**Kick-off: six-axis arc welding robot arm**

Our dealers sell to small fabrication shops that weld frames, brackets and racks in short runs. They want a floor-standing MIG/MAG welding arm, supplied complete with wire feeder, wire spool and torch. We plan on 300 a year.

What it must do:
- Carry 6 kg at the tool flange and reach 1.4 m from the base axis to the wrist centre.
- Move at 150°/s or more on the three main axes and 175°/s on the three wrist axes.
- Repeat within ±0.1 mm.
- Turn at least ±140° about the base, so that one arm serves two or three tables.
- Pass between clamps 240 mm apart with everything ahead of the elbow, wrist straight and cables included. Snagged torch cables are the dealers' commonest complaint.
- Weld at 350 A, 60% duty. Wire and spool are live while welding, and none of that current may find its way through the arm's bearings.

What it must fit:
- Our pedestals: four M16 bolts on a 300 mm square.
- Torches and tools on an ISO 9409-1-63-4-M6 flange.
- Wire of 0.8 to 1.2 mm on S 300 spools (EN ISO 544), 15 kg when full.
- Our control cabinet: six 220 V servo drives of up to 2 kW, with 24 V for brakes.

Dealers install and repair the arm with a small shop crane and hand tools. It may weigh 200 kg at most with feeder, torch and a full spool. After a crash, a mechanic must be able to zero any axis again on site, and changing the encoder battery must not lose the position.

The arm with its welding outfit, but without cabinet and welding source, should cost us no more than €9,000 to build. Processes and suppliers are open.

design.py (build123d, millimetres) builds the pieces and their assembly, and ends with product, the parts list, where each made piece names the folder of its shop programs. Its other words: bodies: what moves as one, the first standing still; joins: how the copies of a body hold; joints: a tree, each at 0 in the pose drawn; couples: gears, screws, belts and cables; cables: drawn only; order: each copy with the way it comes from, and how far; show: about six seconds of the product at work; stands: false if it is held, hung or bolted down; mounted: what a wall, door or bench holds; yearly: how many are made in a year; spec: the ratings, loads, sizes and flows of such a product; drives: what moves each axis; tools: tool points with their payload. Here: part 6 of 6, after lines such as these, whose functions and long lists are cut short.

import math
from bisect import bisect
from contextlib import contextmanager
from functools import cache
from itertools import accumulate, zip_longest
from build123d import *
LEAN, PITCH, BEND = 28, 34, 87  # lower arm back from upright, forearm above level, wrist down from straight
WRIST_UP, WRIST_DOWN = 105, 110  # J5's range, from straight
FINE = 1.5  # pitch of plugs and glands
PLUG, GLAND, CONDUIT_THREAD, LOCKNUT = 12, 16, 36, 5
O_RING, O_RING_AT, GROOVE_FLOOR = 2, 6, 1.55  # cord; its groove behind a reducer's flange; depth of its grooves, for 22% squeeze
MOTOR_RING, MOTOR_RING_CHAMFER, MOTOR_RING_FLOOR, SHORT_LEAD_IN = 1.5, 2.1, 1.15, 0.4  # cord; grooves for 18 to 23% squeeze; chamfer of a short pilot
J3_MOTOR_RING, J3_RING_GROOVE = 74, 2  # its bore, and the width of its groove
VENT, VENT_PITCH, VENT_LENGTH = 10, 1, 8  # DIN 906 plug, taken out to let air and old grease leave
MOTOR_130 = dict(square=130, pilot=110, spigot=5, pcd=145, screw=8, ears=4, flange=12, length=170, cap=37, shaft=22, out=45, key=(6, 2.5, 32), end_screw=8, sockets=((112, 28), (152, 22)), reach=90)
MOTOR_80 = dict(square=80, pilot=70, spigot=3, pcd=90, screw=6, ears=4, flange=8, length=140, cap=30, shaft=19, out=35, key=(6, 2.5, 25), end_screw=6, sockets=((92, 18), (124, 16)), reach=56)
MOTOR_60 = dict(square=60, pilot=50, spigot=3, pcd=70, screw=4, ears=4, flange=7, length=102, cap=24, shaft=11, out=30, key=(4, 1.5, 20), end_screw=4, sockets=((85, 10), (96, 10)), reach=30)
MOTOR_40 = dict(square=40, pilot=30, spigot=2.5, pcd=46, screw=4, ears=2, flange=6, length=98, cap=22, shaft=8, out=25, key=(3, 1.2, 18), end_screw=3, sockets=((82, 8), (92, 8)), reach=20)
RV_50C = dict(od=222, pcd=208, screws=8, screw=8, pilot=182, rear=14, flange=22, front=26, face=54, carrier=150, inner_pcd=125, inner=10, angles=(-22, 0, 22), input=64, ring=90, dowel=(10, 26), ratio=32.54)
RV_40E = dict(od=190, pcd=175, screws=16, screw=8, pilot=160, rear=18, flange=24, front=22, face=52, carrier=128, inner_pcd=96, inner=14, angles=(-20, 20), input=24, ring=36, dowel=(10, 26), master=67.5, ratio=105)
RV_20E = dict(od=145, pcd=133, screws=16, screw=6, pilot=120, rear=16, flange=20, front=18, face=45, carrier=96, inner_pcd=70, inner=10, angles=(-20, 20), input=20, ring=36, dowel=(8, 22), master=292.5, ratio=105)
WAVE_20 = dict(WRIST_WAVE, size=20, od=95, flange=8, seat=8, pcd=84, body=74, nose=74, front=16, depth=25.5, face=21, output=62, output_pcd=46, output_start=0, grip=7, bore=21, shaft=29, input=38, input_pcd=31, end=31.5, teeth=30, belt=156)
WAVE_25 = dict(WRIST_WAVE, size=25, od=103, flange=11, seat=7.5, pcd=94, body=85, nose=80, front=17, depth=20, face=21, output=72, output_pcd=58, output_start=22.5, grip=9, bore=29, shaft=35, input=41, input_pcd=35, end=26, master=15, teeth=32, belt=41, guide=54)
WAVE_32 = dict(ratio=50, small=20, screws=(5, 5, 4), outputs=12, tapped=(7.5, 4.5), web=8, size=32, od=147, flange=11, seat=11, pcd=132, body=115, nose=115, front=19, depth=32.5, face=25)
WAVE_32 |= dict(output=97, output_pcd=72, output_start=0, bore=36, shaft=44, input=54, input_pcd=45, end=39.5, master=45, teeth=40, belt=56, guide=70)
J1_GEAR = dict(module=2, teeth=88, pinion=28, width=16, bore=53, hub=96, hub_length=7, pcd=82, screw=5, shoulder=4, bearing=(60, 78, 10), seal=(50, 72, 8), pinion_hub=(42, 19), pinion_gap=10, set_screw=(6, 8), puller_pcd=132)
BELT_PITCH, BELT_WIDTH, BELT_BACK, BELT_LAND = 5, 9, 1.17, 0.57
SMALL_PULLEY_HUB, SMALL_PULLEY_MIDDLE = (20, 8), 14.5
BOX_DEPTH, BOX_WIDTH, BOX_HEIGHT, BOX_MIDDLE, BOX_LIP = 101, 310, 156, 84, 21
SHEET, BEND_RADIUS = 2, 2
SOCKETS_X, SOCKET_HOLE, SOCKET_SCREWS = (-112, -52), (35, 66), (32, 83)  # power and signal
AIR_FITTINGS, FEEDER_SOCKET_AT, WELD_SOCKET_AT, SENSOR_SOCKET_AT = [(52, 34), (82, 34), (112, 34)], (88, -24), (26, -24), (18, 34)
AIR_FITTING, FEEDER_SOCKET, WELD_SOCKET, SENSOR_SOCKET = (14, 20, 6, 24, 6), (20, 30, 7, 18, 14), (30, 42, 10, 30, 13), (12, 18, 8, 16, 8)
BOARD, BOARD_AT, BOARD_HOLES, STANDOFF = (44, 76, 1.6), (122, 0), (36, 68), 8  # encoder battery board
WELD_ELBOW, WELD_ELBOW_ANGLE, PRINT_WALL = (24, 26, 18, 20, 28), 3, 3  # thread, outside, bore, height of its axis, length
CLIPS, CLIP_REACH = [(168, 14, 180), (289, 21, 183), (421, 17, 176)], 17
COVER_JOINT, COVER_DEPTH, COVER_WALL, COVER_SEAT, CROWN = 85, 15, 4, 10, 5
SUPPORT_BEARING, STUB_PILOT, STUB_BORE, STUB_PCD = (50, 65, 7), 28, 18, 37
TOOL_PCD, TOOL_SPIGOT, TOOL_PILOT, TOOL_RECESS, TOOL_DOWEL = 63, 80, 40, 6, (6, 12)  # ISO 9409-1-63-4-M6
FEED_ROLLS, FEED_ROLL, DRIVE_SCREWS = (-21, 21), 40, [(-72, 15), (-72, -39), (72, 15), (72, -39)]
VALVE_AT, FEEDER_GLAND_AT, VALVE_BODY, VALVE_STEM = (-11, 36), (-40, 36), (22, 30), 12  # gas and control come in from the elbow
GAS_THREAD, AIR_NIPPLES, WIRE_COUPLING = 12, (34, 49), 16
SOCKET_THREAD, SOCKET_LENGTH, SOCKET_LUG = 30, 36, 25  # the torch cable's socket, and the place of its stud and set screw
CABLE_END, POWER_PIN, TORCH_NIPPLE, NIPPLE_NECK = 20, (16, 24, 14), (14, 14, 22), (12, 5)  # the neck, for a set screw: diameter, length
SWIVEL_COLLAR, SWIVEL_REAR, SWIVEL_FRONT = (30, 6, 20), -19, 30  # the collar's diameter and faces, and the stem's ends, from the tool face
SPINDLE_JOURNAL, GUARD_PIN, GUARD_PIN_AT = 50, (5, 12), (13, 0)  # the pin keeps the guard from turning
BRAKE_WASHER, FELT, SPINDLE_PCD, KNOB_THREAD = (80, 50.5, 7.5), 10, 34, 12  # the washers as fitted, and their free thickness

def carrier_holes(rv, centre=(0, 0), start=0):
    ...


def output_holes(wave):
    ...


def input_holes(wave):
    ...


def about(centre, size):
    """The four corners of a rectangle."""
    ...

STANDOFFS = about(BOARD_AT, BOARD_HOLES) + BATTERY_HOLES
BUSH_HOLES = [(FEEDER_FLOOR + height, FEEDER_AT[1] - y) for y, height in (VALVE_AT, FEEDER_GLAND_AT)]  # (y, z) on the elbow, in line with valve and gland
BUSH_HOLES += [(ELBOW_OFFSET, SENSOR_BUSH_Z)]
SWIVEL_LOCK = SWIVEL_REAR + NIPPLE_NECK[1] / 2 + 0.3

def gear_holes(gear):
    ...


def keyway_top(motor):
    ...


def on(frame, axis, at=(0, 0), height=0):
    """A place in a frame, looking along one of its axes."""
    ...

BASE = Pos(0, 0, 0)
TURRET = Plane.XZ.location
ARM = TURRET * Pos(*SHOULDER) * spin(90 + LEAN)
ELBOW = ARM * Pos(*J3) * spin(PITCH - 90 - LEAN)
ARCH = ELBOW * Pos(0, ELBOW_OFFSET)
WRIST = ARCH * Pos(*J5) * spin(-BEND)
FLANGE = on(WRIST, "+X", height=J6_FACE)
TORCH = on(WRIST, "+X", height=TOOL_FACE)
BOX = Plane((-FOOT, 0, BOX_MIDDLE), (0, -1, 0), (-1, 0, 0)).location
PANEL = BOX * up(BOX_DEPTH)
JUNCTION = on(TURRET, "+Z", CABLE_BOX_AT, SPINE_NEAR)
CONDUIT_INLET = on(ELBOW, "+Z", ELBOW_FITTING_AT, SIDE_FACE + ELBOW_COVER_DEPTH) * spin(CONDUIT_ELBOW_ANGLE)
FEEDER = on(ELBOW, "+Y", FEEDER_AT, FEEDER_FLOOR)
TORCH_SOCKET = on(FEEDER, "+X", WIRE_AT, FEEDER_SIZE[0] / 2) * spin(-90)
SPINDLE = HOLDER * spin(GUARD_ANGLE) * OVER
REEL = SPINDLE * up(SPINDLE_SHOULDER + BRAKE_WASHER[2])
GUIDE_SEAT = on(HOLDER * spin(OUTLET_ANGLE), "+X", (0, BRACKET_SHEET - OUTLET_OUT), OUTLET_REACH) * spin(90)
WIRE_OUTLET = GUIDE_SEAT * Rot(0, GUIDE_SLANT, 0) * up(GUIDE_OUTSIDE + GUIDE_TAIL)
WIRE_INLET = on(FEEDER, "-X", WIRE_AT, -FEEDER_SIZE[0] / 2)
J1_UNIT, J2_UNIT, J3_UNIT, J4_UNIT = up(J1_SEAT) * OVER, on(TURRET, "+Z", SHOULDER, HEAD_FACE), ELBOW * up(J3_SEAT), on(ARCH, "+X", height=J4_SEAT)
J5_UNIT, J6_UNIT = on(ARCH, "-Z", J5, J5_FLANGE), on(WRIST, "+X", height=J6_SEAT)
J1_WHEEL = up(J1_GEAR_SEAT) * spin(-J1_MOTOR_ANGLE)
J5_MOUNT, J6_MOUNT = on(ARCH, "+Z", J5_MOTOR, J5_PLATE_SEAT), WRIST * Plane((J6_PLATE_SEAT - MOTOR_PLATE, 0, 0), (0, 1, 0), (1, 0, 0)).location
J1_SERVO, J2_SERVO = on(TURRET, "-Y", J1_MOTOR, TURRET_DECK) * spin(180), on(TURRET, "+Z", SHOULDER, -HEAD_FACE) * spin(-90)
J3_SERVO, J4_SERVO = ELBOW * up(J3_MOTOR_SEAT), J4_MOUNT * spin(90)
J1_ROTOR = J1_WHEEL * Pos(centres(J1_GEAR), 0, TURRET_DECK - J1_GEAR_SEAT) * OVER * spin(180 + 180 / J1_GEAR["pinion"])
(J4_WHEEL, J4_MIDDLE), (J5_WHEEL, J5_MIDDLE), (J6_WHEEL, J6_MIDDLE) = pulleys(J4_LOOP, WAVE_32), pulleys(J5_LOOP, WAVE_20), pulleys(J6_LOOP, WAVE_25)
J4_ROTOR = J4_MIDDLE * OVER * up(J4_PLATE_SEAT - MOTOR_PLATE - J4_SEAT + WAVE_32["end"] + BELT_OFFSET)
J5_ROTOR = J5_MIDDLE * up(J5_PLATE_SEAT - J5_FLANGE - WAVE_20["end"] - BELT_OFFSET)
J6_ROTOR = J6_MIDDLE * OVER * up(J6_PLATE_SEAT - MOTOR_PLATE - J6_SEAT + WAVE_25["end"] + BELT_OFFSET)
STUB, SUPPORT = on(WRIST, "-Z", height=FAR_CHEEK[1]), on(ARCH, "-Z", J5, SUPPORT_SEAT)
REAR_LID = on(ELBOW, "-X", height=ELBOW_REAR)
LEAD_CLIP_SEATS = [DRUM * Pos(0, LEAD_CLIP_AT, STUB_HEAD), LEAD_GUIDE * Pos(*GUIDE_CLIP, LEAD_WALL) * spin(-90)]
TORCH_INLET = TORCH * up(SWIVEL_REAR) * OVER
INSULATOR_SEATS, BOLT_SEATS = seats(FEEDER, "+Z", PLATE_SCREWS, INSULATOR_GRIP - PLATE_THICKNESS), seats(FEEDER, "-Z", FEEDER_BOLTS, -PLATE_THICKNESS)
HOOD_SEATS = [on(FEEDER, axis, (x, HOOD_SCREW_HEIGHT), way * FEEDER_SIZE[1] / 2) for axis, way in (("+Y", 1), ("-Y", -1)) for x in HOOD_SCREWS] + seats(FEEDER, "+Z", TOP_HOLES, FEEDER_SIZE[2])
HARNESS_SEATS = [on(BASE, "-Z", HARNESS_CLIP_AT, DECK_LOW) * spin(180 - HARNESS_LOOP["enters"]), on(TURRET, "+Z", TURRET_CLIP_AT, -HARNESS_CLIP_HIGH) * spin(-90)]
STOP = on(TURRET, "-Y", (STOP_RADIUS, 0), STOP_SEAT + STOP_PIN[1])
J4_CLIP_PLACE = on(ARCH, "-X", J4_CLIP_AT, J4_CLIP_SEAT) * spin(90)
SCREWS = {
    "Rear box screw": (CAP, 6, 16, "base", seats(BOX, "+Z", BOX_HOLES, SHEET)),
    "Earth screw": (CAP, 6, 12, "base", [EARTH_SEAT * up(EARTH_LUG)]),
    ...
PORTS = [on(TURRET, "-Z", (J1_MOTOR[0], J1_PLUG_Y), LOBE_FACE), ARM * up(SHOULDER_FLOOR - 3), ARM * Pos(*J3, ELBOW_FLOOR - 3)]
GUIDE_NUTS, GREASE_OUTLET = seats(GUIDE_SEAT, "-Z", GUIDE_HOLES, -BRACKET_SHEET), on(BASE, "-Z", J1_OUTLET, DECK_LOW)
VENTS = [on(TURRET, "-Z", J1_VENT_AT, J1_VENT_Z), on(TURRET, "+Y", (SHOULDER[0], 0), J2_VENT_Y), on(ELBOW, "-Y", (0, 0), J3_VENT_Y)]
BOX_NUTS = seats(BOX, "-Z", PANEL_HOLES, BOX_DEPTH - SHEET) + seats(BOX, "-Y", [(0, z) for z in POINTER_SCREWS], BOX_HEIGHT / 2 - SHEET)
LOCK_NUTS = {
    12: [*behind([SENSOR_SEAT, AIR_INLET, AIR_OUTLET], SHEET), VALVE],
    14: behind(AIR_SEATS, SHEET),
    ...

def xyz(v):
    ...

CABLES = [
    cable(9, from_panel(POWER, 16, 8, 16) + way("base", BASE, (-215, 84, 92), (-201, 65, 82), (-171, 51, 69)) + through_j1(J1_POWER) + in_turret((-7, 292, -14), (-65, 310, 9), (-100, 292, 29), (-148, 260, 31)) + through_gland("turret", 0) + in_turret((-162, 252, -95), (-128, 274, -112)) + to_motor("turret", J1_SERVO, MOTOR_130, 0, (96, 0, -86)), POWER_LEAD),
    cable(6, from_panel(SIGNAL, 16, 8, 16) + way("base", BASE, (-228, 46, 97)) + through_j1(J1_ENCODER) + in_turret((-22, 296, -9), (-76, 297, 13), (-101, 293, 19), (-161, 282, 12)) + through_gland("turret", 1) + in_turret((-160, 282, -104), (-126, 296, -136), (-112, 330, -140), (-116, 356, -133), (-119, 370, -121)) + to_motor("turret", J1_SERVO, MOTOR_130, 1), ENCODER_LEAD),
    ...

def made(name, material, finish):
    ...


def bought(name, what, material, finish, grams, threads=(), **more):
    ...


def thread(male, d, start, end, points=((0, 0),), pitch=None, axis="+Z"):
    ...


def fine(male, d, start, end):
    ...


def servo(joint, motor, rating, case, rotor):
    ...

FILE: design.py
def cycloidal(joint, rv, size, grams, motor_ring, gear=None):
    what = f"cycloidal reducer RV-{size}, ratio {rv['ratio']}, with main bearings and output seal"
    part = lambda name, share, threads=(): bought(f"{joint} {name}", what, "bearing steel 100Cr6", "blackened steel", round(grams * share), threads)
    pieces = part("case", 0.4) | part("carrier", 0.55, thread(False, rv["inner"], rv["face"], rv["face"] - 2.2 * rv["inner"], carrier_holes(rv)))
    rings = {"": (rv["pilot"] - 2 * O_RING, O_RING), " carrier": (rv["ring"], O_RING), " motor": (motor_ring, MOTOR_RING)}
    pieces |= {f"{joint}{place} O-ring": {"bought": f"ORING {bore}x{cord}"} for place, (bore, cord) in rings.items()}
    d, length = rv["dowel"]
    pieces |= bought(f"{joint} dowel", f"straight diamond locating pin {d} x {length}, hardened and ground, shank p6, lands f7", "bearing steel 100Cr6", "ground steel", round(0.005 * d * d * length, 1))
    if not gear:
        return pieces | part("input gear", 0.05)
    seal = "rotary shaft seal {} x {} x {}, type A, nbr".format(*gear["seal"])
    pieces |= part("sleeve", 0.05, thread(False, gear["screw"], -rv["rear"] - gear["hub_length"], 3 - rv["rear"], gear_holes(gear)))
    return pieces | bought(f"{joint} seal", seal, "rubber NBR", "black rubber", gear["seal"][0] - 14)


def bearing(joint, size, grams, kind="open"):
    what = "thin section bearing {} x {} x {}, radial, clearance C3, {}".format(*size, kind)
    return bought(f"{joint} inner ring", what, "bearing steel", "ground steel", grams / 2) | bought(f"{joint} outer ring", what, "bearing steel", "ground steel", grams / 2)


def strain_wave(joint, wave, motor, finish, grams):
    what, steel, belt = f"hollow strain wave reducer size {wave['size']}, ratio {wave['ratio']}, sealed, with crossed roller bearing", "alloy steel 42CrMo4", wave["belt"]
    (_, out, into), (out_deep, in_deep) = wave["screws"], wave["tapped"]
    pieces = bought(f"{joint} housing", what, steel, finish, grams[0]) | bought(f"{joint} output", what, steel, "steel", grams[1], thread(False, out, wave["face"], wave["face"] - out_deep, output_holes(wave)))
    pieces |= bought(f"{joint} wave generator", what, steel, "steel", grams[2], thread(False, into, -wave["end"], in_deep - wave["end"], input_holes(wave)))
    hub = thread(False, 4, SMALL_PULLEY_HUB[0] / 2, keyway_top(motor), [(0, SMALL_PULLEY_HUB[1] / 2)], axis="+X")
    pieces |= bought(f"{joint} motor pulley", f"timing pulley HTD 5M, {wave['small']} teeth, 9 mm belt, bore {motor['shaft']}, keyway", "aluminium 6061", "aluminium", wave["small"] + 2, hub)
    return pieces | bought(f"{joint} belt", f"timing belt round-tooth 5 mm, 9 wide, endless, {belt * BELT_PITCH} long, {belt} teeth", "rubber", "black rubber", round(0.15 * belt), flexible=True)


def socket(name, what, size, material, finish, grams):
    return bought(name, what, material, finish, grams, fine(True, size[0], 0, -size[3]))


WHITE, BLACK, ALUMINIUM, STEEL, GEAR_STEEL = "#ece8e4 paint", "#1c191a paint", "aluminium A356", "steel DC01", "case-hardening steel 16MnCr5"
TORCH_UNIT, FEED_UNIT, SPOOL_UNIT = "robot MIG torch 350 A, air-cooled, 30 degree neck, with insulated collision mount and endless rotary connection", "four-roll wire feed drive 24 V 80 W, on an insulating foot", "welding wire 1.2 mm on a spool S 300"
TORCH_CABLE_UNIT = "through-arm torch cable 350 A, with both its ends and their insulating boots"
PIECES = {}

for entry in (
    made("Base", "ductile iron", BLACK),
    made("Turret", "ductile iron", WHITE),
    *(made(name, ALUMINIUM, WHITE) for name in ("Lower arm", "Elbow housing", "Elbow cover", "Rear cover", "J4 cap", "Forearm", "Belt cover", "Lead cover", "Wrist body")),
    *(made(name, GEAR_STEEL, "steel") for name in ("J1 centre gear", "J1 pinion")),
    *(made(name, "steel C45", "blackened steel") for name in ("J1 guard tube", "J4 guard tube", "Stub shaft", "Spacer ring")),
    *(made(name, "mild steel S235", "zinc steel") for name in ("J4 motor plate", "J5 motor plate", "J6 motor plate")),
    *(made(name, STEEL, BLACK) for name in ("Rear box", "Connector panel", "Harness tray")),
    *(made(name, STEEL, WHITE) for name in ("Turret cover", "Feeder chassis", "Feeder hood")),
    *(made(name, "stainless steel 304", "stainless steel") for name in ("Zero plate", "Zero pointer")),
    *(made(name, "aluminium 6061-T6", "aluminium") for name in ("Large pulley", "J4 pulley", "J6 pulley", "Feeder bracket")),
    made("Tool flange", "aluminium 7075-T6", BLACK),
    made("Stop pin", "alloy steel 42CrMo4", "ground steel"),
    made("J1 buffer", "rubber NBR", "black rubber"),
    made("Cable box", "PA12", "black plastic"),
    *(made(name, "PA12", "white plastic") for name in ("Wrist motor cover", "J4 cable guide", "Lead guide", "Lead drum", "Wire guide")),
    *(made(name, "phenolic laminate", "black plastic") for name in ("Insulating plate", "J6 core tube", "Spool spindle")),
    made("Spool bracket", "structural steel S355", BLACK),
    made("Spool guard", "PC", "#ece8e4 plastic"),
    made("Brake washer", "felt", "grey felt"),
    made("Battery board", "FR4", "green"),
    servo("J1", MOTOR_130, "2 kW 7.7 N m", 7600, 2000),
    servo("J2", MOTOR_130, "2 kW 7.7 N m", 7600, 2000),
    servo("J3", MOTOR_80, "750 W 2.4 N m", 2700, 700),
    servo("J4", MOTOR_60, "200 W 0.64 N m", 1050, 250),
    servo("J5", MOTOR_60, "200 W 0.64 N m", 1050, 250),
    servo("J6", MOTOR_40, "100 W 0.32 N m", 540, 120),
    cycloidal("J1", RV_50C, "50C", 14600, MOTOR_130["pilot"], J1_GEAR),
    cycloidal("J2", RV_40E, "40E", 9300, MOTOR_130["pilot"]),
    cycloidal("J3", RV_20E, "20E", 4700, J3_MOTOR_RING),
    strain_wave("J4", WAVE_32, MOTOR_60, "steel", (3110, 1060, 190)),
    strain_wave("J5", WAVE_20, MOTOR_60, "steel", (950, 280, 70)),
    strain_wave("J6", WAVE_25, MOTOR_40, "blackened steel", (1050, 400, 80)),
    bearing("J1", J1_GEAR["bearing"], 104),
    bearing("J5", SUPPORT_BEARING, 52, "2RS, sealed and greased for life"),
    bought("Battery", "lithium pack 3.6 V 5.2 Ah, not rechargeable, in its holder", "ABS", "blue plastic", 50),
    *(bought(f"{use} socket", f"heavy-duty bulkhead socket size 10 B, 42 {poles} and earth, 250 V 10 A, with coding pins", "aluminium A380", "light grey paint", 190, thread(False, 4, 0, 5, about((0, 0), SOCKET_SCREWS))) for use, poles in (("Power", "pins"), ("Signal", "sleeves"))),
    socket("Welding socket", "welding cable panel plug 50-70 mm2, 400 A, insulated", WELD_SOCKET, "brass CW617N", "black plastic", 130),
    socket("Sensor socket", "circular panel socket M12, 4 poles, 60 V 4 A", SENSOR_SOCKET, "brass CW617N", "nickel", 14),
    socket("Feeder socket", "circular panel socket 20 mm, 6 poles, 250 V 10 A", FEEDER_SOCKET, "PA6", "black plastic", 16),
    socket("Gas fitting", "push-in bulkhead union for 6 mm tube, 10 bar", AIR_FITTING, "brass CW617N", "nickel", 20),
    bought("Grease outlet", "straight push-in fitting M10x1 for 6 mm tube", "brass CW617N", "nickel", 16, thread(True, VENT, 0, -8, pitch=VENT_PITCH)),
    bought("Blanking plug", "blanking plug for a 6 mm push-in fitting", "PA6", "black plastic", 1),
    bought("Lead plugs", "two keyed in-line plugs, 6 poles, 250 V 3 A, mated, in a screw-on holder", "brass CW617N", "black plastic", 12),
    bought("Lead clip", "flat nylon cable clip 9 x 4.5, M3", "PA6", "black plastic", 0.4),
    bought("Welding elbow", "right-angle welding cable feed-through M24, 400 A, insulated", "brass CW617N", "black plastic", 120, fine(True, WELD_ELBOW[0], 0, -PRINT_WALL - LOCKNUT)),
    bought("Conduit gland", "straight fitting M36 for 32 mm corrugated conduit", "PA6", "black plastic", 18, fine(True, CONDUIT_THREAD, 0, -12)),
    bought("Conduit elbow", "right-angle fitting M36 for 32 mm corrugated conduit", "PA6", "black plastic", 30, fine(True, CONDUIT_THREAD, 0, -COVER_WALL - LOCKNUT)),
    bought("Cable clip", "nylon P-clip 18 mm, 12 wide, M5, natural", "PA6", "white plastic", 2),
    bought("Harness clip", "rubber-lined steel P-clip 35 mm, 15 wide, M5", "mild steel S235", "zinc steel", 22),
    bought("J4 lead clip", "nylon P-clip 10 mm, 10 wide, M4, black", "PA6", "black plastic", 0.85, flexible=True),
    bought("J4 lead tie", "cable tie 3.6 x 140, nylon, 180 N", "PA6", "black plastic", 0.7, flexible=True),
    bought("Earth lug", "bare ring terminal 6 mm2, M6", "copper, tinned", "tin", 2.1),
    bought("Vent plug", "taper screw plug DIN906 M10x1, steel, hexagon socket 5", "mild steel S235", "zinc steel", 3.9, thread(True, VENT, 0, -VENT_LENGTH, pitch=VENT_PITCH)),
    bought("Grease plug", "screw plug DIN908 M12x1.5, steel, hexagon socket 6", "mild steel S235", "zinc steel", 13, thread(True, PLUG, 0, -12, pitch=FINE)),
    bought("Sealing ring", "copper sealing ring DIN7603 12 x 15.5 x 1.5", "copper", "copper", 1),
    bought("Feed drive", FEED_UNIT, "aluminium A380", "black paint", 2400, thread(False, 6, SHEET, SHEET + 8, DRIVE_SCREWS)),
    bought("Feed roll", FEED_UNIT, "tool steel O1", "steel", 110),
    bought("Gas valve", "bulkhead solenoid gas valve 24 V DC 5 W, closed at rest, 10 bar, for 6 mm tube", "brass CW617N", "black plastic", 130, fine(True, GAS_THREAD, -SHEET, VALVE_STEM)),
    bought("Torch socket", "feeder socket for a 16 mm power pin, 400 A, in an insulating flange", "brass CW617N", "black plastic", 230, fine(True, SOCKET_THREAD, 0, -20) + thread(False, 6, -17, -POWER_PIN[0] / 2, [(0, SOCKET_LUG)], axis="+X")),
    bought("Power pin", TORCH_CABLE_UNIT, "brass CW617N", "nickel", 60),
    bought("Torch coupling", TORCH_CABLE_UNIT, "brass CW617N", "nickel", 65, fine(True, TORCH_NIPPLE[0], -NIPPLE_NECK[1], -TORCH_NIPPLE[1])),
    *(bought(name, TORCH_CABLE_UNIT, "silicone", "black rubber", grams) for name, grams in (("Pin boot", 2), ("Coupling boot", 5))),
    bought("Conduit cuff", "rubber cuff for 12 mm wire conduit, on a 14 mm stem", "rubber", "black rubber", 3),
    bought("Air inlet", "bulkhead hose nipple M12 for 8 mm hose, short", "brass CW617N", "nickel", 35, fine(True, GAS_THREAD, 0, -16)),
    bought("Air outlet", "bulkhead hose nipple M12 for 8 mm hose, long", "brass CW617N", "nickel", 45, fine(True, GAS_THREAD, 0, -16)),
    bought("Wire coupling", "bulkhead coupling M16 for wire conduit, with insulating liner", "brass CW617N", "nickel", 60, fine(True, WIRE_COUPLING, 0, -16)),
    *(bought(name, "large washer ISO 7093 M6", "mild steel S235", "zinc steel", 2.8) for name in ("Insulator washer", "Buffer washer")),
    bought("Bolt washer", "large washer ISO 7093 M8", "mild steel S235", "zinc steel", 6.2),
    bought("Knob washer", "large washer ISO 7093 M12", "mild steel S235", "zinc steel", 22),
    bought("Torch cable bush", "ribbed nylon cable bush for a 30 mm hole", "PA6", "black plastic", 2),
    bought("Hose bush", "ribbed nylon cable bush for a 12 mm hole", "PA6", "black plastic", 0.5),
    bought("Spool", SPOOL_UNIT, "PS", "black plastic", 700),
    bought("Welding wire", SPOOL_UNIT, "mild steel S235", "copper", 7000, prop=True),
    bought("Spool knob", "star knob 60 mm with stud M12x30", "PA6", "black plastic", 76, thread(True, KNOB_THREAD, 0, -30, pitch=1.75)),
    bought("Torch mount", TORCH_UNIT, "aluminium 6061-T6", "aluminium", 1100),
    bought("Torch swivel", TORCH_UNIT, "brass CW617N", "nickel", 150, fine(False, TORCH_NIPPLE[0], SWIVEL_REAR, SWIVEL_REAR + TORCH_NIPPLE[1] + 2) + thread(False, 4, CABLE_END / 2, TORCH_NIPPLE[0] / 2, [(0, SWIVEL_LOCK)], axis="+Y")),
    bought("Torch neck", TORCH_UNIT, "copper", "black rubber", 280),
    bought("Gas nozzle", TORCH_UNIT, "copper", "nickel", 110),
    bought("Contact tip", TORCH_UNIT, "copper", "copper", 30),
    *(bought(f"Lock nut M{d}", f"thin lock nut M{d}, fine thread", "brass CW617N", "nickel", d // 2, fine(False, d, 0, LOCKNUT)) for d in LOCK_NUTS),
    {name: {"bought": f"GLAND M{GLAND}", "finish": "black plastic"} for name in ("Gland", "Feeder gland")},
    {"Standoff": {"bought": f"STANDOFF M3x{STANDOFF}"}, "Box nut": {"bought": "CLINCH M4"}, "Hood nut": {"bought": "CLINCH M4"}},
    {"Dome nut": {"bought": "DIN1587 M8"}, "Wire guide nut": {"bought": "ISO4032 M6"}},
    {name: {"bought": "ISO2338 {}x{}".format(*size)} for name, size in (("Tool dowel", TOOL_DOWEL), ("Guard pin", GUARD_PIN))},
    {name: {"bought": f"ISO7089 M{d}"} for name, d in (("Wire guide washer", 6), ("J4 plate washer", 4), ("J4 clip washer", 4), ("J4 output washer", 5), ("J5 plate washer", 5), ("J6 plate washer", 4))},
    {f"{joint} carrier washer": {"bought": f"ISO7089 M{rv['inner']}", "finish": "blackened steel"} for joint, rv in (("J2", RV_40E), ("J3", RV_20E))},
    {name: {"bought": f"{standard} M{d}x{length}", "finish": "zinc steel" if name == "Wire guide screw" else "blackened steel"} for name, (standard, d, length, *_) in SCREWS.items()},
):
    PIECES |= entry

COUNTS = {name: len(row[-1]) for name, row in SCREWS.items()} | {f"Lock nut M{d}": len(places) for d, places in LOCK_NUTS.items()}
COUNTS |= {"Standoff": len(STANDOFFS), "Box nut": len(BOX_NUTS), "Hood nut": len(HOOD_SEATS), "Gas fitting": len(AIR_FITTINGS), "Cable clip": len(CLIPS), "Harness clip": len(HARNESS_SEATS)}
COUNTS |= {"Feed roll": len(FEED_ROLLS), "Dome nut": len(BOLT_SEATS), "Bolt washer": len(BOLT_SEATS), "Insulator washer": len(INSULATOR_SEATS), "Brake washer": 2, "Lead clip": len(LEAD_CLIP_SEATS), "Wire guide nut": len(GUIDE_NUTS), "Hose bush": len(BUSH_HOLES)}
COUNTS |= {f"{place} washer": COUNTS[f"{place} screw"] for place in ("Wire guide", "J2 carrier", "J3 carrier", "J4 output", "J4 plate", "J5 plate", "J6 plate")}


def copies(names):
    """All copies of the pieces named, between commas; a name that ends in a number is that copy alone."""
    return [copy for name in names.split(", ") for copy in ([f"{name}-{k + 1}" for k in range(COUNTS.get(name, 1))] if name in PIECES else [name])]


BODIES = {
    "base": "Base",
    "turret": "Turret, J1 case, J1 O-ring, J1 motor O-ring, J1 outer ring, J1 seal, J1 motor, Stop pin, Harness clip-2, Turret cover, Zero plate, Cable box, Welding elbow, Lock nut M24, Conduit gland, Gland-1, Gland-2, Gland-3, Gland-4, "
    "Sealing ring-1, Grease plug-1, Spool bracket, Spool spindle, Brake washer, Spool guard, Guard pin, Knob washer, Spool knob, Wire guide, Wire guide washer, Wire guide nut, Conduit cuff, J2 case, J2 O-ring, J2 motor, J2 motor O-ring, Vent plug-1, Vent plug-2",
    "J1 sleeve": "J1 sleeve, J1 centre gear, J1 inner ring",
    "J1 rotor": "J1 rotor, J1 pinion",
    "spool": "Spool, Welding wire",
    "J2 rotor": "J2 rotor, J2 input gear",
    "lower arm": "Lower arm, J2 carrier, J3 carrier, J2 carrier O-ring, J3 carrier O-ring, J2 dowel, J3 dowel, J2 carrier washer, J3 carrier washer, Cable clip, Sealing ring-2, Sealing ring-3, Grease plug-2, Grease plug-3",
    "elbow": "Elbow housing, J3 case, J3 O-ring, J3 motor, Gland-5, Gland-6, Elbow cover, Conduit elbow, Lock nut M36, Rear cover, J4 cap, J4 housing, J4 motor plate, J4 plate washer, J4 motor, J4 belt, "
    "J4 lead clip, J4 clip washer, Feeder bracket, Insulating plate, Feeder chassis, Feeder hood, Feed drive, Feed roll, Hood nut, Insulator washer, Bolt washer, Dome nut, Torch socket, Power pin, Pin boot, Air inlet, Air outlet, Wire coupling, Feeder socket-2, "
    "Gas valve, Feeder gland, Hose bush, Torch cable bush, J3 motor O-ring, Vent plug-3, Lock nut M12-2, Lock nut M12-3, Lock nut M12-4, Lock nut M16, Lock nut M20-2, Lock nut M30-2",
    "J3 rotor": "J3 rotor, J3 input gear",
    "J4 input": "J4 wave generator, J4 pulley",
    "J4 rotor": "J4 rotor, J4 motor pulley",
    "forearm": "Forearm, J4 output, J4 output washer, J4 guard tube, J4 cable guide, J4 lead tie, Belt cover, Lead cover, Lead plugs, Lead guide, Lead clip-2, J5 motor plate, J5 plate washer, J5 motor, J5 belt, J5 housing, J5 outer ring",
    "J5 input": "J5 wave generator, Large pulley",
    "J5 rotor": "J5 rotor, J5 motor pulley",
    "wrist": "Wrist body, J5 output, J5 inner ring, Stub shaft, Spacer ring, Lead drum, Lead clip-1, J6 motor plate, J6 plate washer, Wrist motor cover, J6 motor, J6 belt, J6 housing",
    "J6 input": "J6 wave generator, J6 pulley",
    "J6 rotor": "J6 rotor, J6 motor pulley",
    "flange": "Tool flange, J6 output, J6 core tube, Tool dowel, Torch mount, Torch neck, Gas nozzle, Contact tip",
    "swivel": "Torch swivel, Torch coupling, Coupling boot",
}


# ---------------------------------------------------------------- joints and order of assembly
def axis_of(frame, way=1):
    return xyz(Plane(frame).z_dir * way)


def hinge(name, parent, child, frame, way=1, **more):
    return {"name": name, "type": "hinge", "on": parent, "moves": child, "at": xyz(frame.position), "axis": axis_of(frame, way), **more}


def drive(joint, rated, peak, speed):
    return {"joint": joint, "by": copies(f"{joint} motor, {joint} rotor"), "rated": rated, "peak": peak, "speed": speed, "brake": True}


def couple(follower, driver, ratio, between, **more):
    return {"follows": follower, "drive": driver, **({"ratio": ratio} if ratio else {}), "between": copies(between), **more}


def put(names, frame=None, travel=0):
    """A step; the pieces come from the frame's +z, or from its -z if the travel is negative."""
    return {"put": copies(names), **({"from": axis_of(frame, math.copysign(1, travel)), "travel": abs(travel)} if frame else {})}


def fasten(name, depth=0):
    """Screws that point one way; depth: how far their seat lies below the outside."""
    _, d, length, _, places = SCREWS[name]
    return put(name, places[0], length + d + depth)


def group(name, frame, travel, *steps):
    return [{"group": name, "steps": list(steps)}, put(f"@{name}", frame, travel)]


def looped(name, how="opened"):
    return {"put": copies(name), "in_place": how}


def bulkhead(name, nut, seat):
    return [put(name, seat, 40), put(nut, seat, -30)]


def grease_port(k):
    return [put(f"Sealing ring-{k}", PORTS[k - 1], 70), put(f"Grease plug-{k}", PORTS[k - 1], 80), put(f"Vent plug-{k}", VENTS[k - 1], 15)]


def motor_set(joint, frame, travel, *steps):
    """A 130 motor carries its O-ring on the pilot; the smaller one's is laid in the housing first."""
    motor, seal = put(f"{joint} motor, {joint} rotor"), f"{joint} motor O-ring"
    if joint in ("J1", "J2"):
        return group(f"{joint} motor set", frame, travel, motor, looped(seal), *steps)
    return [put(seal, frame, travel), *group(f"{joint} motor set", frame, travel, motor, *steps)]


def hollow_drive(joint, unit, wheel, rotor, depth):
    """Seal, then reducer with centre gear and bearing, then the motor with its pinion from the other side."""
    steps = put(f"{joint} case, {joint} carrier, {joint} sleeve"), looped(f"{joint} O-ring"), put(f"{joint} centre gear", wheel, 10), fasten(f"{joint} gear screw", 20), put(f"{joint} inner ring, {joint} outer ring", wheel, 15)
    motor = motor_set(joint, rotor, -depth, put(f"{joint} pinion", rotor, 45), fasten(f"{joint} set screw", 10))
    return [put(f"{joint} seal", unit, 70), *group(f"{joint} reducer", unit, 60, *steps), fasten(f"{joint} case screw"), *motor, fasten(f"{joint} motor screw", depth)]


def solid_drive(joint, unit):
    reducer = group(f"{joint} reducer", unit, 80, put(f"{joint} case, {joint} carrier, {joint} input gear"), looped(f"{joint} O-ring"))
    return [*reducer, fasten(f"{joint} case screw"), *motor_set(joint, unit, -60), fasten(f"{joint} motor screw", 160), fasten(f"{joint} input screw", 70)]


def wave_unit(joint, pulley, wheel, travel):
    steps = put(f"{joint} housing, {joint} output, {joint} wave generator"), put(pulley, wheel, 10), fasten(f"{joint} pulley screw", 5)
    return [*group(f"{joint} reducer", wheel, travel, *steps), fasten(f"{joint} flange screw", 40)]


def belt_motor(joint, rotor, travel):
    """The belt is laid round the large pulley; the motor's plate then draws it tight, and it is gauged before its cover goes on."""
    steps = put(f"{joint} motor, {joint} rotor"), put(f"{joint} motor plate", rotor, 40), fasten(f"{joint} motor screw", 100), put(f"{joint} motor pulley", rotor, 30), fasten(f"{joint} set screw", 5)
    belt, motor = [looped(f"{joint} belt", "threaded")], group(f"{joint} motor set", rotor, travel, *steps)
    return [*(motor + belt if joint == "J5" else belt + motor), put(f"{joint} plate washer", rotor, travel), fasten(f"{joint} plate screw", abs(travel))]


def round_corner(names, *moves):
    """A step of several straight moves, each a frame and a travel along its z, from the piece's place outward."""
    return {"put": copies(names), "path": [axis_of(frame, travel) for frame, travel in moves]}


CLINCHING = [round_corner(f"Box nut-{k + 1}", (at, 4), (BASE, math.copysign(24, BOX_MIDDLE - at.position.Z)), (BOX, 110)) for k, at in enumerate(BOX_NUTS)]
ORDER = [
    put("Base"),
    put("J1 guard tube", BASE, -230),
    put("Grease outlet", BASE, -100),
    put("J1 carrier O-ring, J1 dowel", BASE, 130),
    put("J1 buffer", BASE, 50),
    put("Buffer washer", BASE, 10),
    fasten("Buffer screw"),
    *group("turret", BASE, 130, put("Turret"), *hollow_drive("J1", J1_UNIT, J1_WHEEL, J1_ROTOR, 200), put("Stop pin", STOP, 110), *grease_port(1)),
    fasten("J1 carrier screw", 90),
    put("Harness clip-2", TURRET, 200),
    fasten("Turret clip screw", 185),
    put("Harness clip-1", BASE, -90),
    fasten("Harness clip screw", 80),
    put("Harness tray", BASE, -15),
    fasten("Tray screw with thread lock", 5),
    *solid_drive("J2", J2_UNIT),
    put("Gland-1, Gland-2, Gland-3, Gland-4", TURRET, -20),
    put("Conduit gland", on(TURRET, "+X"), 40),
    *group("lower arm", ARM, 100, put("Lower arm"), put("J2 carrier O-ring, J3 carrier O-ring, J2 dowel, J3 dowel", ARM, -20)),
    put("J2 carrier washer", ARM, 60),
    fasten("J2 carrier screw", 60),
    *grease_port(2),
    *group(
        "elbow", ELBOW, -60,
        put("Elbow housing"),
        *solid_drive("J3", J3_UNIT),
        *wave_unit("J4", "J4 pulley", J4_WHEEL, -70),
        *belt_motor("J4", J4_ROTOR, -150),
        put("J4 lead clip", J4_CLIP_PLACE, 110),
        put("J4 clip washer", J4_CLIP_PLACE, 100),
        fasten("J4 clip screw", 100),
        put("J4 cap", J4_UNIT, 50),
        fasten("J4 cap screw", 20),
        put("Gland-5, Gland-6", ELBOW, -20),
    ),
    put("J3 carrier washer", ARM, 60),
    fasten("J3 carrier screw", 60),
    *grease_port(3),
    *group("forearm", J4_UNIT, 110, put("Forearm"), put("J4 guard tube", J4_UNIT, -30)),
    *(round_corner(f"J4 output {name}", (J4_UNIT, 40), (on(ARCH, "-Y"), 100)) for name in ("washer", "screw")),
    put("J4 cable guide", J4_UNIT, 700),
    fasten("J4 guide screw", 460),
    looped("J4 lead tie", "tied"),
    *group(
        "wrist", J6_UNIT, 140,
        put("Wrist body"),
        *wave_unit("J6", "J6 pulley", J6_WHEEL, -60),
        put("Tool flange", FLANGE, 30),
        fasten("J6 output screw", 15),
        put("J6 core tube", FLANGE, 95),
        put("Tool dowel", FLANGE, 12),
    ),
    *wave_unit("J5", "Large pulley", J5_WHEEL, 70),
    fasten("J5 output screw", 110),
    put("Spacer ring", STUB, 20),
    put("J5 inner ring, J5 outer ring", STUB, 15),
    put("Stub shaft", STUB, 25),
    fasten("Stub shaft screw", 10),
    *belt_motor("J6", J6_ROTOR, -150),
    put("Wrist motor cover", J6_MOUNT, -130),
    fasten("Motor cover screw", 120),
    *belt_motor("J5", J5_ROTOR, 130),
    put("Belt cover", ARCH, 20),
    fasten("Belt cover screw", 10),
    put("Lead plugs", ARCH, -30),
    fasten("Lead plug screw", 25),
    put("Lead guide", STUB, 15),
    put("Lead drum", STUB, 15),
    fasten("Lead drum screw", 5),
    put("Lead clip", STUB, 12),
    fasten("Lead guide screw", 7),
    fasten("Lead clip screw"),
    put("Lead cover", ARCH, -20),
    fasten("Lead cover screw", 10),
    *group("rear cover", REAR_LID, 20, put("Rear cover"), put("Hose bush, Torch cable bush", REAR_LID, 10)),
    fasten("Rear cover screw", 5),
    *group("elbow cover", ELBOW, 20, put("Elbow cover"), *bulkhead("Conduit elbow", "Lock nut M36", CONDUIT_INLET)),
    fasten("Elbow cover screw", 6),
    put("Cable clip", ARM, 20),
    fasten("Clip screw", 20),
    *group("cable box", JUNCTION, 100, put("Cable box"), put("Welding elbow", JUNCTION, 20), put("Lock nut M24", JUNCTION, -90)),
    fasten("Cable box screw", 80),
    put("Turret cover, Zero plate", TURRET, 20),
    fasten("Turret cover screw"),
    fasten("Zero plate screw"),
    *group("rear box", BOX, 30, put("Rear box"), put("Standoff", BOX, -12), *CLINCHING, put("Zero pointer", BASE, 10), fasten("Pointer screw")),
    fasten("Rear box screw", 100),
    put("Earth lug", BOX, 100),
    fasten("Earth screw", 100),
    put("Battery board, Battery", BOX, 100),
    fasten("Board screw", 100),
    fasten("Battery screw", 100),
    *group(
        "panel", BOX, 40,
        put("Connector panel"),
        put("Power socket, Signal socket", PANEL, 30),
        fasten("Socket screw", 15),
        *bulkhead("Welding socket, Sensor socket, Feeder socket-1, Gas fitting", "Lock nut M30-1, Lock nut M12-1, Lock nut M20-1, Lock nut M14", PANEL),
        put("Blanking plug", PANEL, 15),
    ),
    fasten("Panel screw"),
    put("Feeder bracket", FEEDER, 30),
    fasten("Lug screw", 10),
    put("Insulating plate", FEEDER, 30),
    put("Insulator washer", FEEDER, 20),
    fasten("Insulator screw", 10),
    *group(
        "feeder", FEEDER, 200,
        put("Feeder chassis"),
        *(round_corner(f"Hood nut-{k + 1}", (at, -5), (TORCH_SOCKET, 30 * (-1) ** k), (FEEDER, 200)) for k, at in enumerate(HOOD_SEATS)),
        round_corner("Gas valve", (TORCH_SOCKET, -36), (FEEDER, 200)),
        put("Lock nut M12-4", TORCH_SOCKET, 20),
        put("Torch socket, Air outlet, Feeder gland", TORCH_SOCKET, 40),
        round_corner("Lock nut M30-2, Lock nut M12-3, Lock nut M16-2", (TORCH_SOCKET, -30), (FEEDER, 200)),
        put("Wire coupling, Air inlet, Feeder socket-2", WIRE_INLET, 40),
        round_corner("Lock nut M16-1, Lock nut M12-2, Lock nut M20-2", (WIRE_INLET, -30), (FEEDER, 200)),
        put("Feed drive, Feed roll", FEEDER, 200),
        fasten("Drive screw"),
    ),
    fasten("Feeder bolt", 200),
    *(round_corner(f"{name}-{k}, {name}-{k + 1}", (FEEDER, -20), (WIRE_INLET, 340)) for k in (3, 1) for name in ("Bolt washer", "Dome nut")),
    put("Feeder hood", FEEDER, 200),
    *(put(f"Hood screw-{k + 1}, Hood screw-{k + 2}", HOOD_SEATS[k], 15) for k in range(0, len(HOOD_SEATS), 2)),
    *group(
        "spool holder", SPINDLE, 30,
        put("Spool bracket"),
        put("Wire guide", WIRE_OUTLET, 50),
        put("Wire guide washer", GUIDE_SEAT, 25),
        fasten("Wire guide screw"),
        put("Wire guide nut", GUIDE_SEAT, -20),
        put("Conduit cuff", WIRE_OUTLET, 25),
        put("Spool spindle", SPINDLE, 30),
        fasten("Spindle screw"),
        put("Guard pin", SPINDLE, 15),
    ),
    fasten("Spool bracket screw"),
    put("Brake washer-1", SPINDLE, 120),
    put("Spool, Welding wire", SPINDLE, 120),
    put("Brake washer-2", SPINDLE, 15),
    put("Spool guard", SPINDLE, 120),
    put("Knob washer", SPINDLE, 10),
    put("Spool knob", SPINDLE, 35),
    round_corner("Power pin, Pin boot", (J4_UNIT, 330), (on(ARCH, "-Y"), 150)),
    fasten("Pin set screw"),
    *group("torch", TORCH, 60, put("Torch mount, Torch swivel"), put("Torch coupling", TORCH_INLET, 20), fasten("Coupling set screw"), put("Coupling boot", TORCH_INLET, 45)),
    fasten("Torch screw", 150),
    put("Torch neck, Gas nozzle, Contact tip", TORCH, 30),
]

product = {
    "name": "Six-axis arc welding robot arm",
    "yearly": 300,
    "pieces": PIECES,
    "bodies": {body: copies(", ".join([names, *(name for name, row in SCREWS.items() if row[3] == body)])) for body, names in BODIES.items()},
    "joins": [
        *([copy, holder, "press"] for names, holder in (("Standoff, Box nut", "Rear box-1"), ("Hood nut", "Feeder chassis-1"), ("Hose bush, Torch cable bush", "Rear cover-1"), ("J2 dowel, J3 dowel", "Lower arm-1"), ("J6 core tube, Tool dowel", "Tool flange-1")) for copy in copies(names)),
        *([*copies(pair), "press"] for pair in ("J1 guard tube, Base", "J4 guard tube, Forearm", "J1 seal, Turret", "J1 inner ring, J1 centre gear")),
        *([*copies(pair), "press"] for pair in ("J1 dowel, Base", "Stop pin, Turret", "Blanking plug, Gas fitting-3", "Guard pin, Spool spindle", "Conduit cuff, Wire guide")),
        [*copies("J4 lead tie, J4 cable guide"), "tie"],
    ],
    # J1 has a buffer just past each end; the other axes end at the controller's limits, which also keep the torch off the floor and the turret.
    "joints": [
        hinge("J1", "base", "turret", J1_UNIT, -1, range=[-160, 160]),
        hinge("J2", "turret", "lower arm", J2_UNIT, -1, range=[LEAN - 70, LEAN + 110]),
        hinge("J3", "lower arm", "elbow", J3_UNIT, -1, range=[PITCH - LEAN - 120, PITCH - LEAN + 65]),
        hinge("J4", "elbow", "forearm", J4_UNIT, range=[-150, 150]),
        hinge("J5", "forearm", "wrist", WRIST, -1, range=[-WRIST_UP - BEND, WRIST_DOWN - BEND]),
        hinge("J6", "wrist", "flange", J6_UNIT, range=[-320, 320]),
        hinge("J1 sleeve", "turret", "J1 sleeve", J1_WHEEL),
        hinge("J1 rotor", "turret", "J1 rotor", J1_ROTOR, -1),
        hinge("J2 rotor", "turret", "J2 rotor", J2_SERVO, -1),
        hinge("J3 rotor", "elbow", "J3 rotor", J3_SERVO, -1),
        hinge("J4 input", "elbow", "J4 input", J4_WHEEL, -1),
        hinge("J4 rotor", "elbow", "J4 rotor", J4_ROTOR),
        hinge("J5 input", "forearm", "J5 input", J5_WHEEL, -1),
        hinge("J5 rotor", "forearm", "J5 rotor", J5_ROTOR, -1),
        hinge("J6 input", "wrist", "J6 input", J6_WHEEL, -1),
        hinge("J6 rotor", "wrist", "J6 rotor", J6_ROTOR),
        hinge("swivel", "flange", "swivel", TORCH),
        hinge("spool", "turret", "spool", REEL, -1, holds_by=copies("Brake washer-1, Spool")),
    ],
    "couples": [
        couple("J1 sleeve", "J1", -RV_50C["ratio"], "J1 sleeve, J1 carrier", unit=True),
        couple("J1 rotor", "J1 sleeve", -J1_GEAR["teeth"] / J1_GEAR["pinion"], "J1 pinion, J1 centre gear"),
        couple("J2 rotor", "J2", RV_40E["ratio"], "J2 input gear, J2 carrier", unit=True),
        couple("J3 rotor", "J3", -RV_20E["ratio"], "J3 input gear, J3 carrier", unit=True),
        couple("J4 input", "J4", -WAVE_32["ratio"], "J4 wave generator, J4 output", unit=True),
        couple("J4 rotor", "J4 input", None, "J4 motor pulley, J4 pulley", belt="J4 belt-1"),
        couple("J5 input", "J5", -WAVE_20["ratio"], "J5 wave generator, J5 output", unit=True),
        couple("J5 rotor", "J5 input", None, "J5 motor pulley, Large pulley", belt="J5 belt-1"),
        couple("J6 input", "J6", -WAVE_25["ratio"], "J6 wave generator, J6 output", unit=True),
        couple("J6 rotor", "J6 input", None, "J6 motor pulley, J6 pulley", belt="J6 belt-1"),
    ],
    # At full stretch with 6 kg, J2 holds 485 N m: above the reducer's rating for its life, under the motor's 650 and under half the peak.
    "drives": [drive("J1", 490, 1225, 177), drive("J2", 412, 1029, 174), drive("J3", 167, 412, 198), drive("J4", 44, 130, 266), drive("J5", 25, 56, 197), drive("J6", 18, 50, 247)],
    "tools": [{"on": "Tool flange-1", "at": xyz(TORCH.position), "payload_kg": 6}],
    "cables": CABLES,
    "order": ORDER,
    "show": [
        {"move": {"J1": -40, "J2": 55, "J3": -18, "J4": 35, "J5": -45, "J6": -160, "swivel": 125}, "seconds": 1.6},
        {"move": {"J1": -30, "J2": 70, "J3": -16, "J4": 30, "J5": -50, "J6": -160, "swivel": 130}, "seconds": 0.6},
        {"move": {"J1": 0, "J2": 62, "J3": -2, "J4": 0, "J5": -56, "J6": 0, "swivel": 0, "spool": 60}, "seconds": 1.2, "steady": True},
        {"move": {"J1": 30, "J2": 70, "J3": -16, "J4": -30, "J5": -50, "J6": 165, "swivel": -135, "spool": 120}, "seconds": 1.2, "steady": True},
        {"move": {"J1": 0, "J2": 0, "J3": 0, "J4": 0, "J5": 0, "J6": 0, "swivel": 0}, "seconds": 1.6},
    ],
    "spec": {"grams": 189000, "mates": [["Tool flange-1", f"PCD {TOOL_PCD}"]]},
    "stands": False,
    "mounted": ["Base-1"],
}
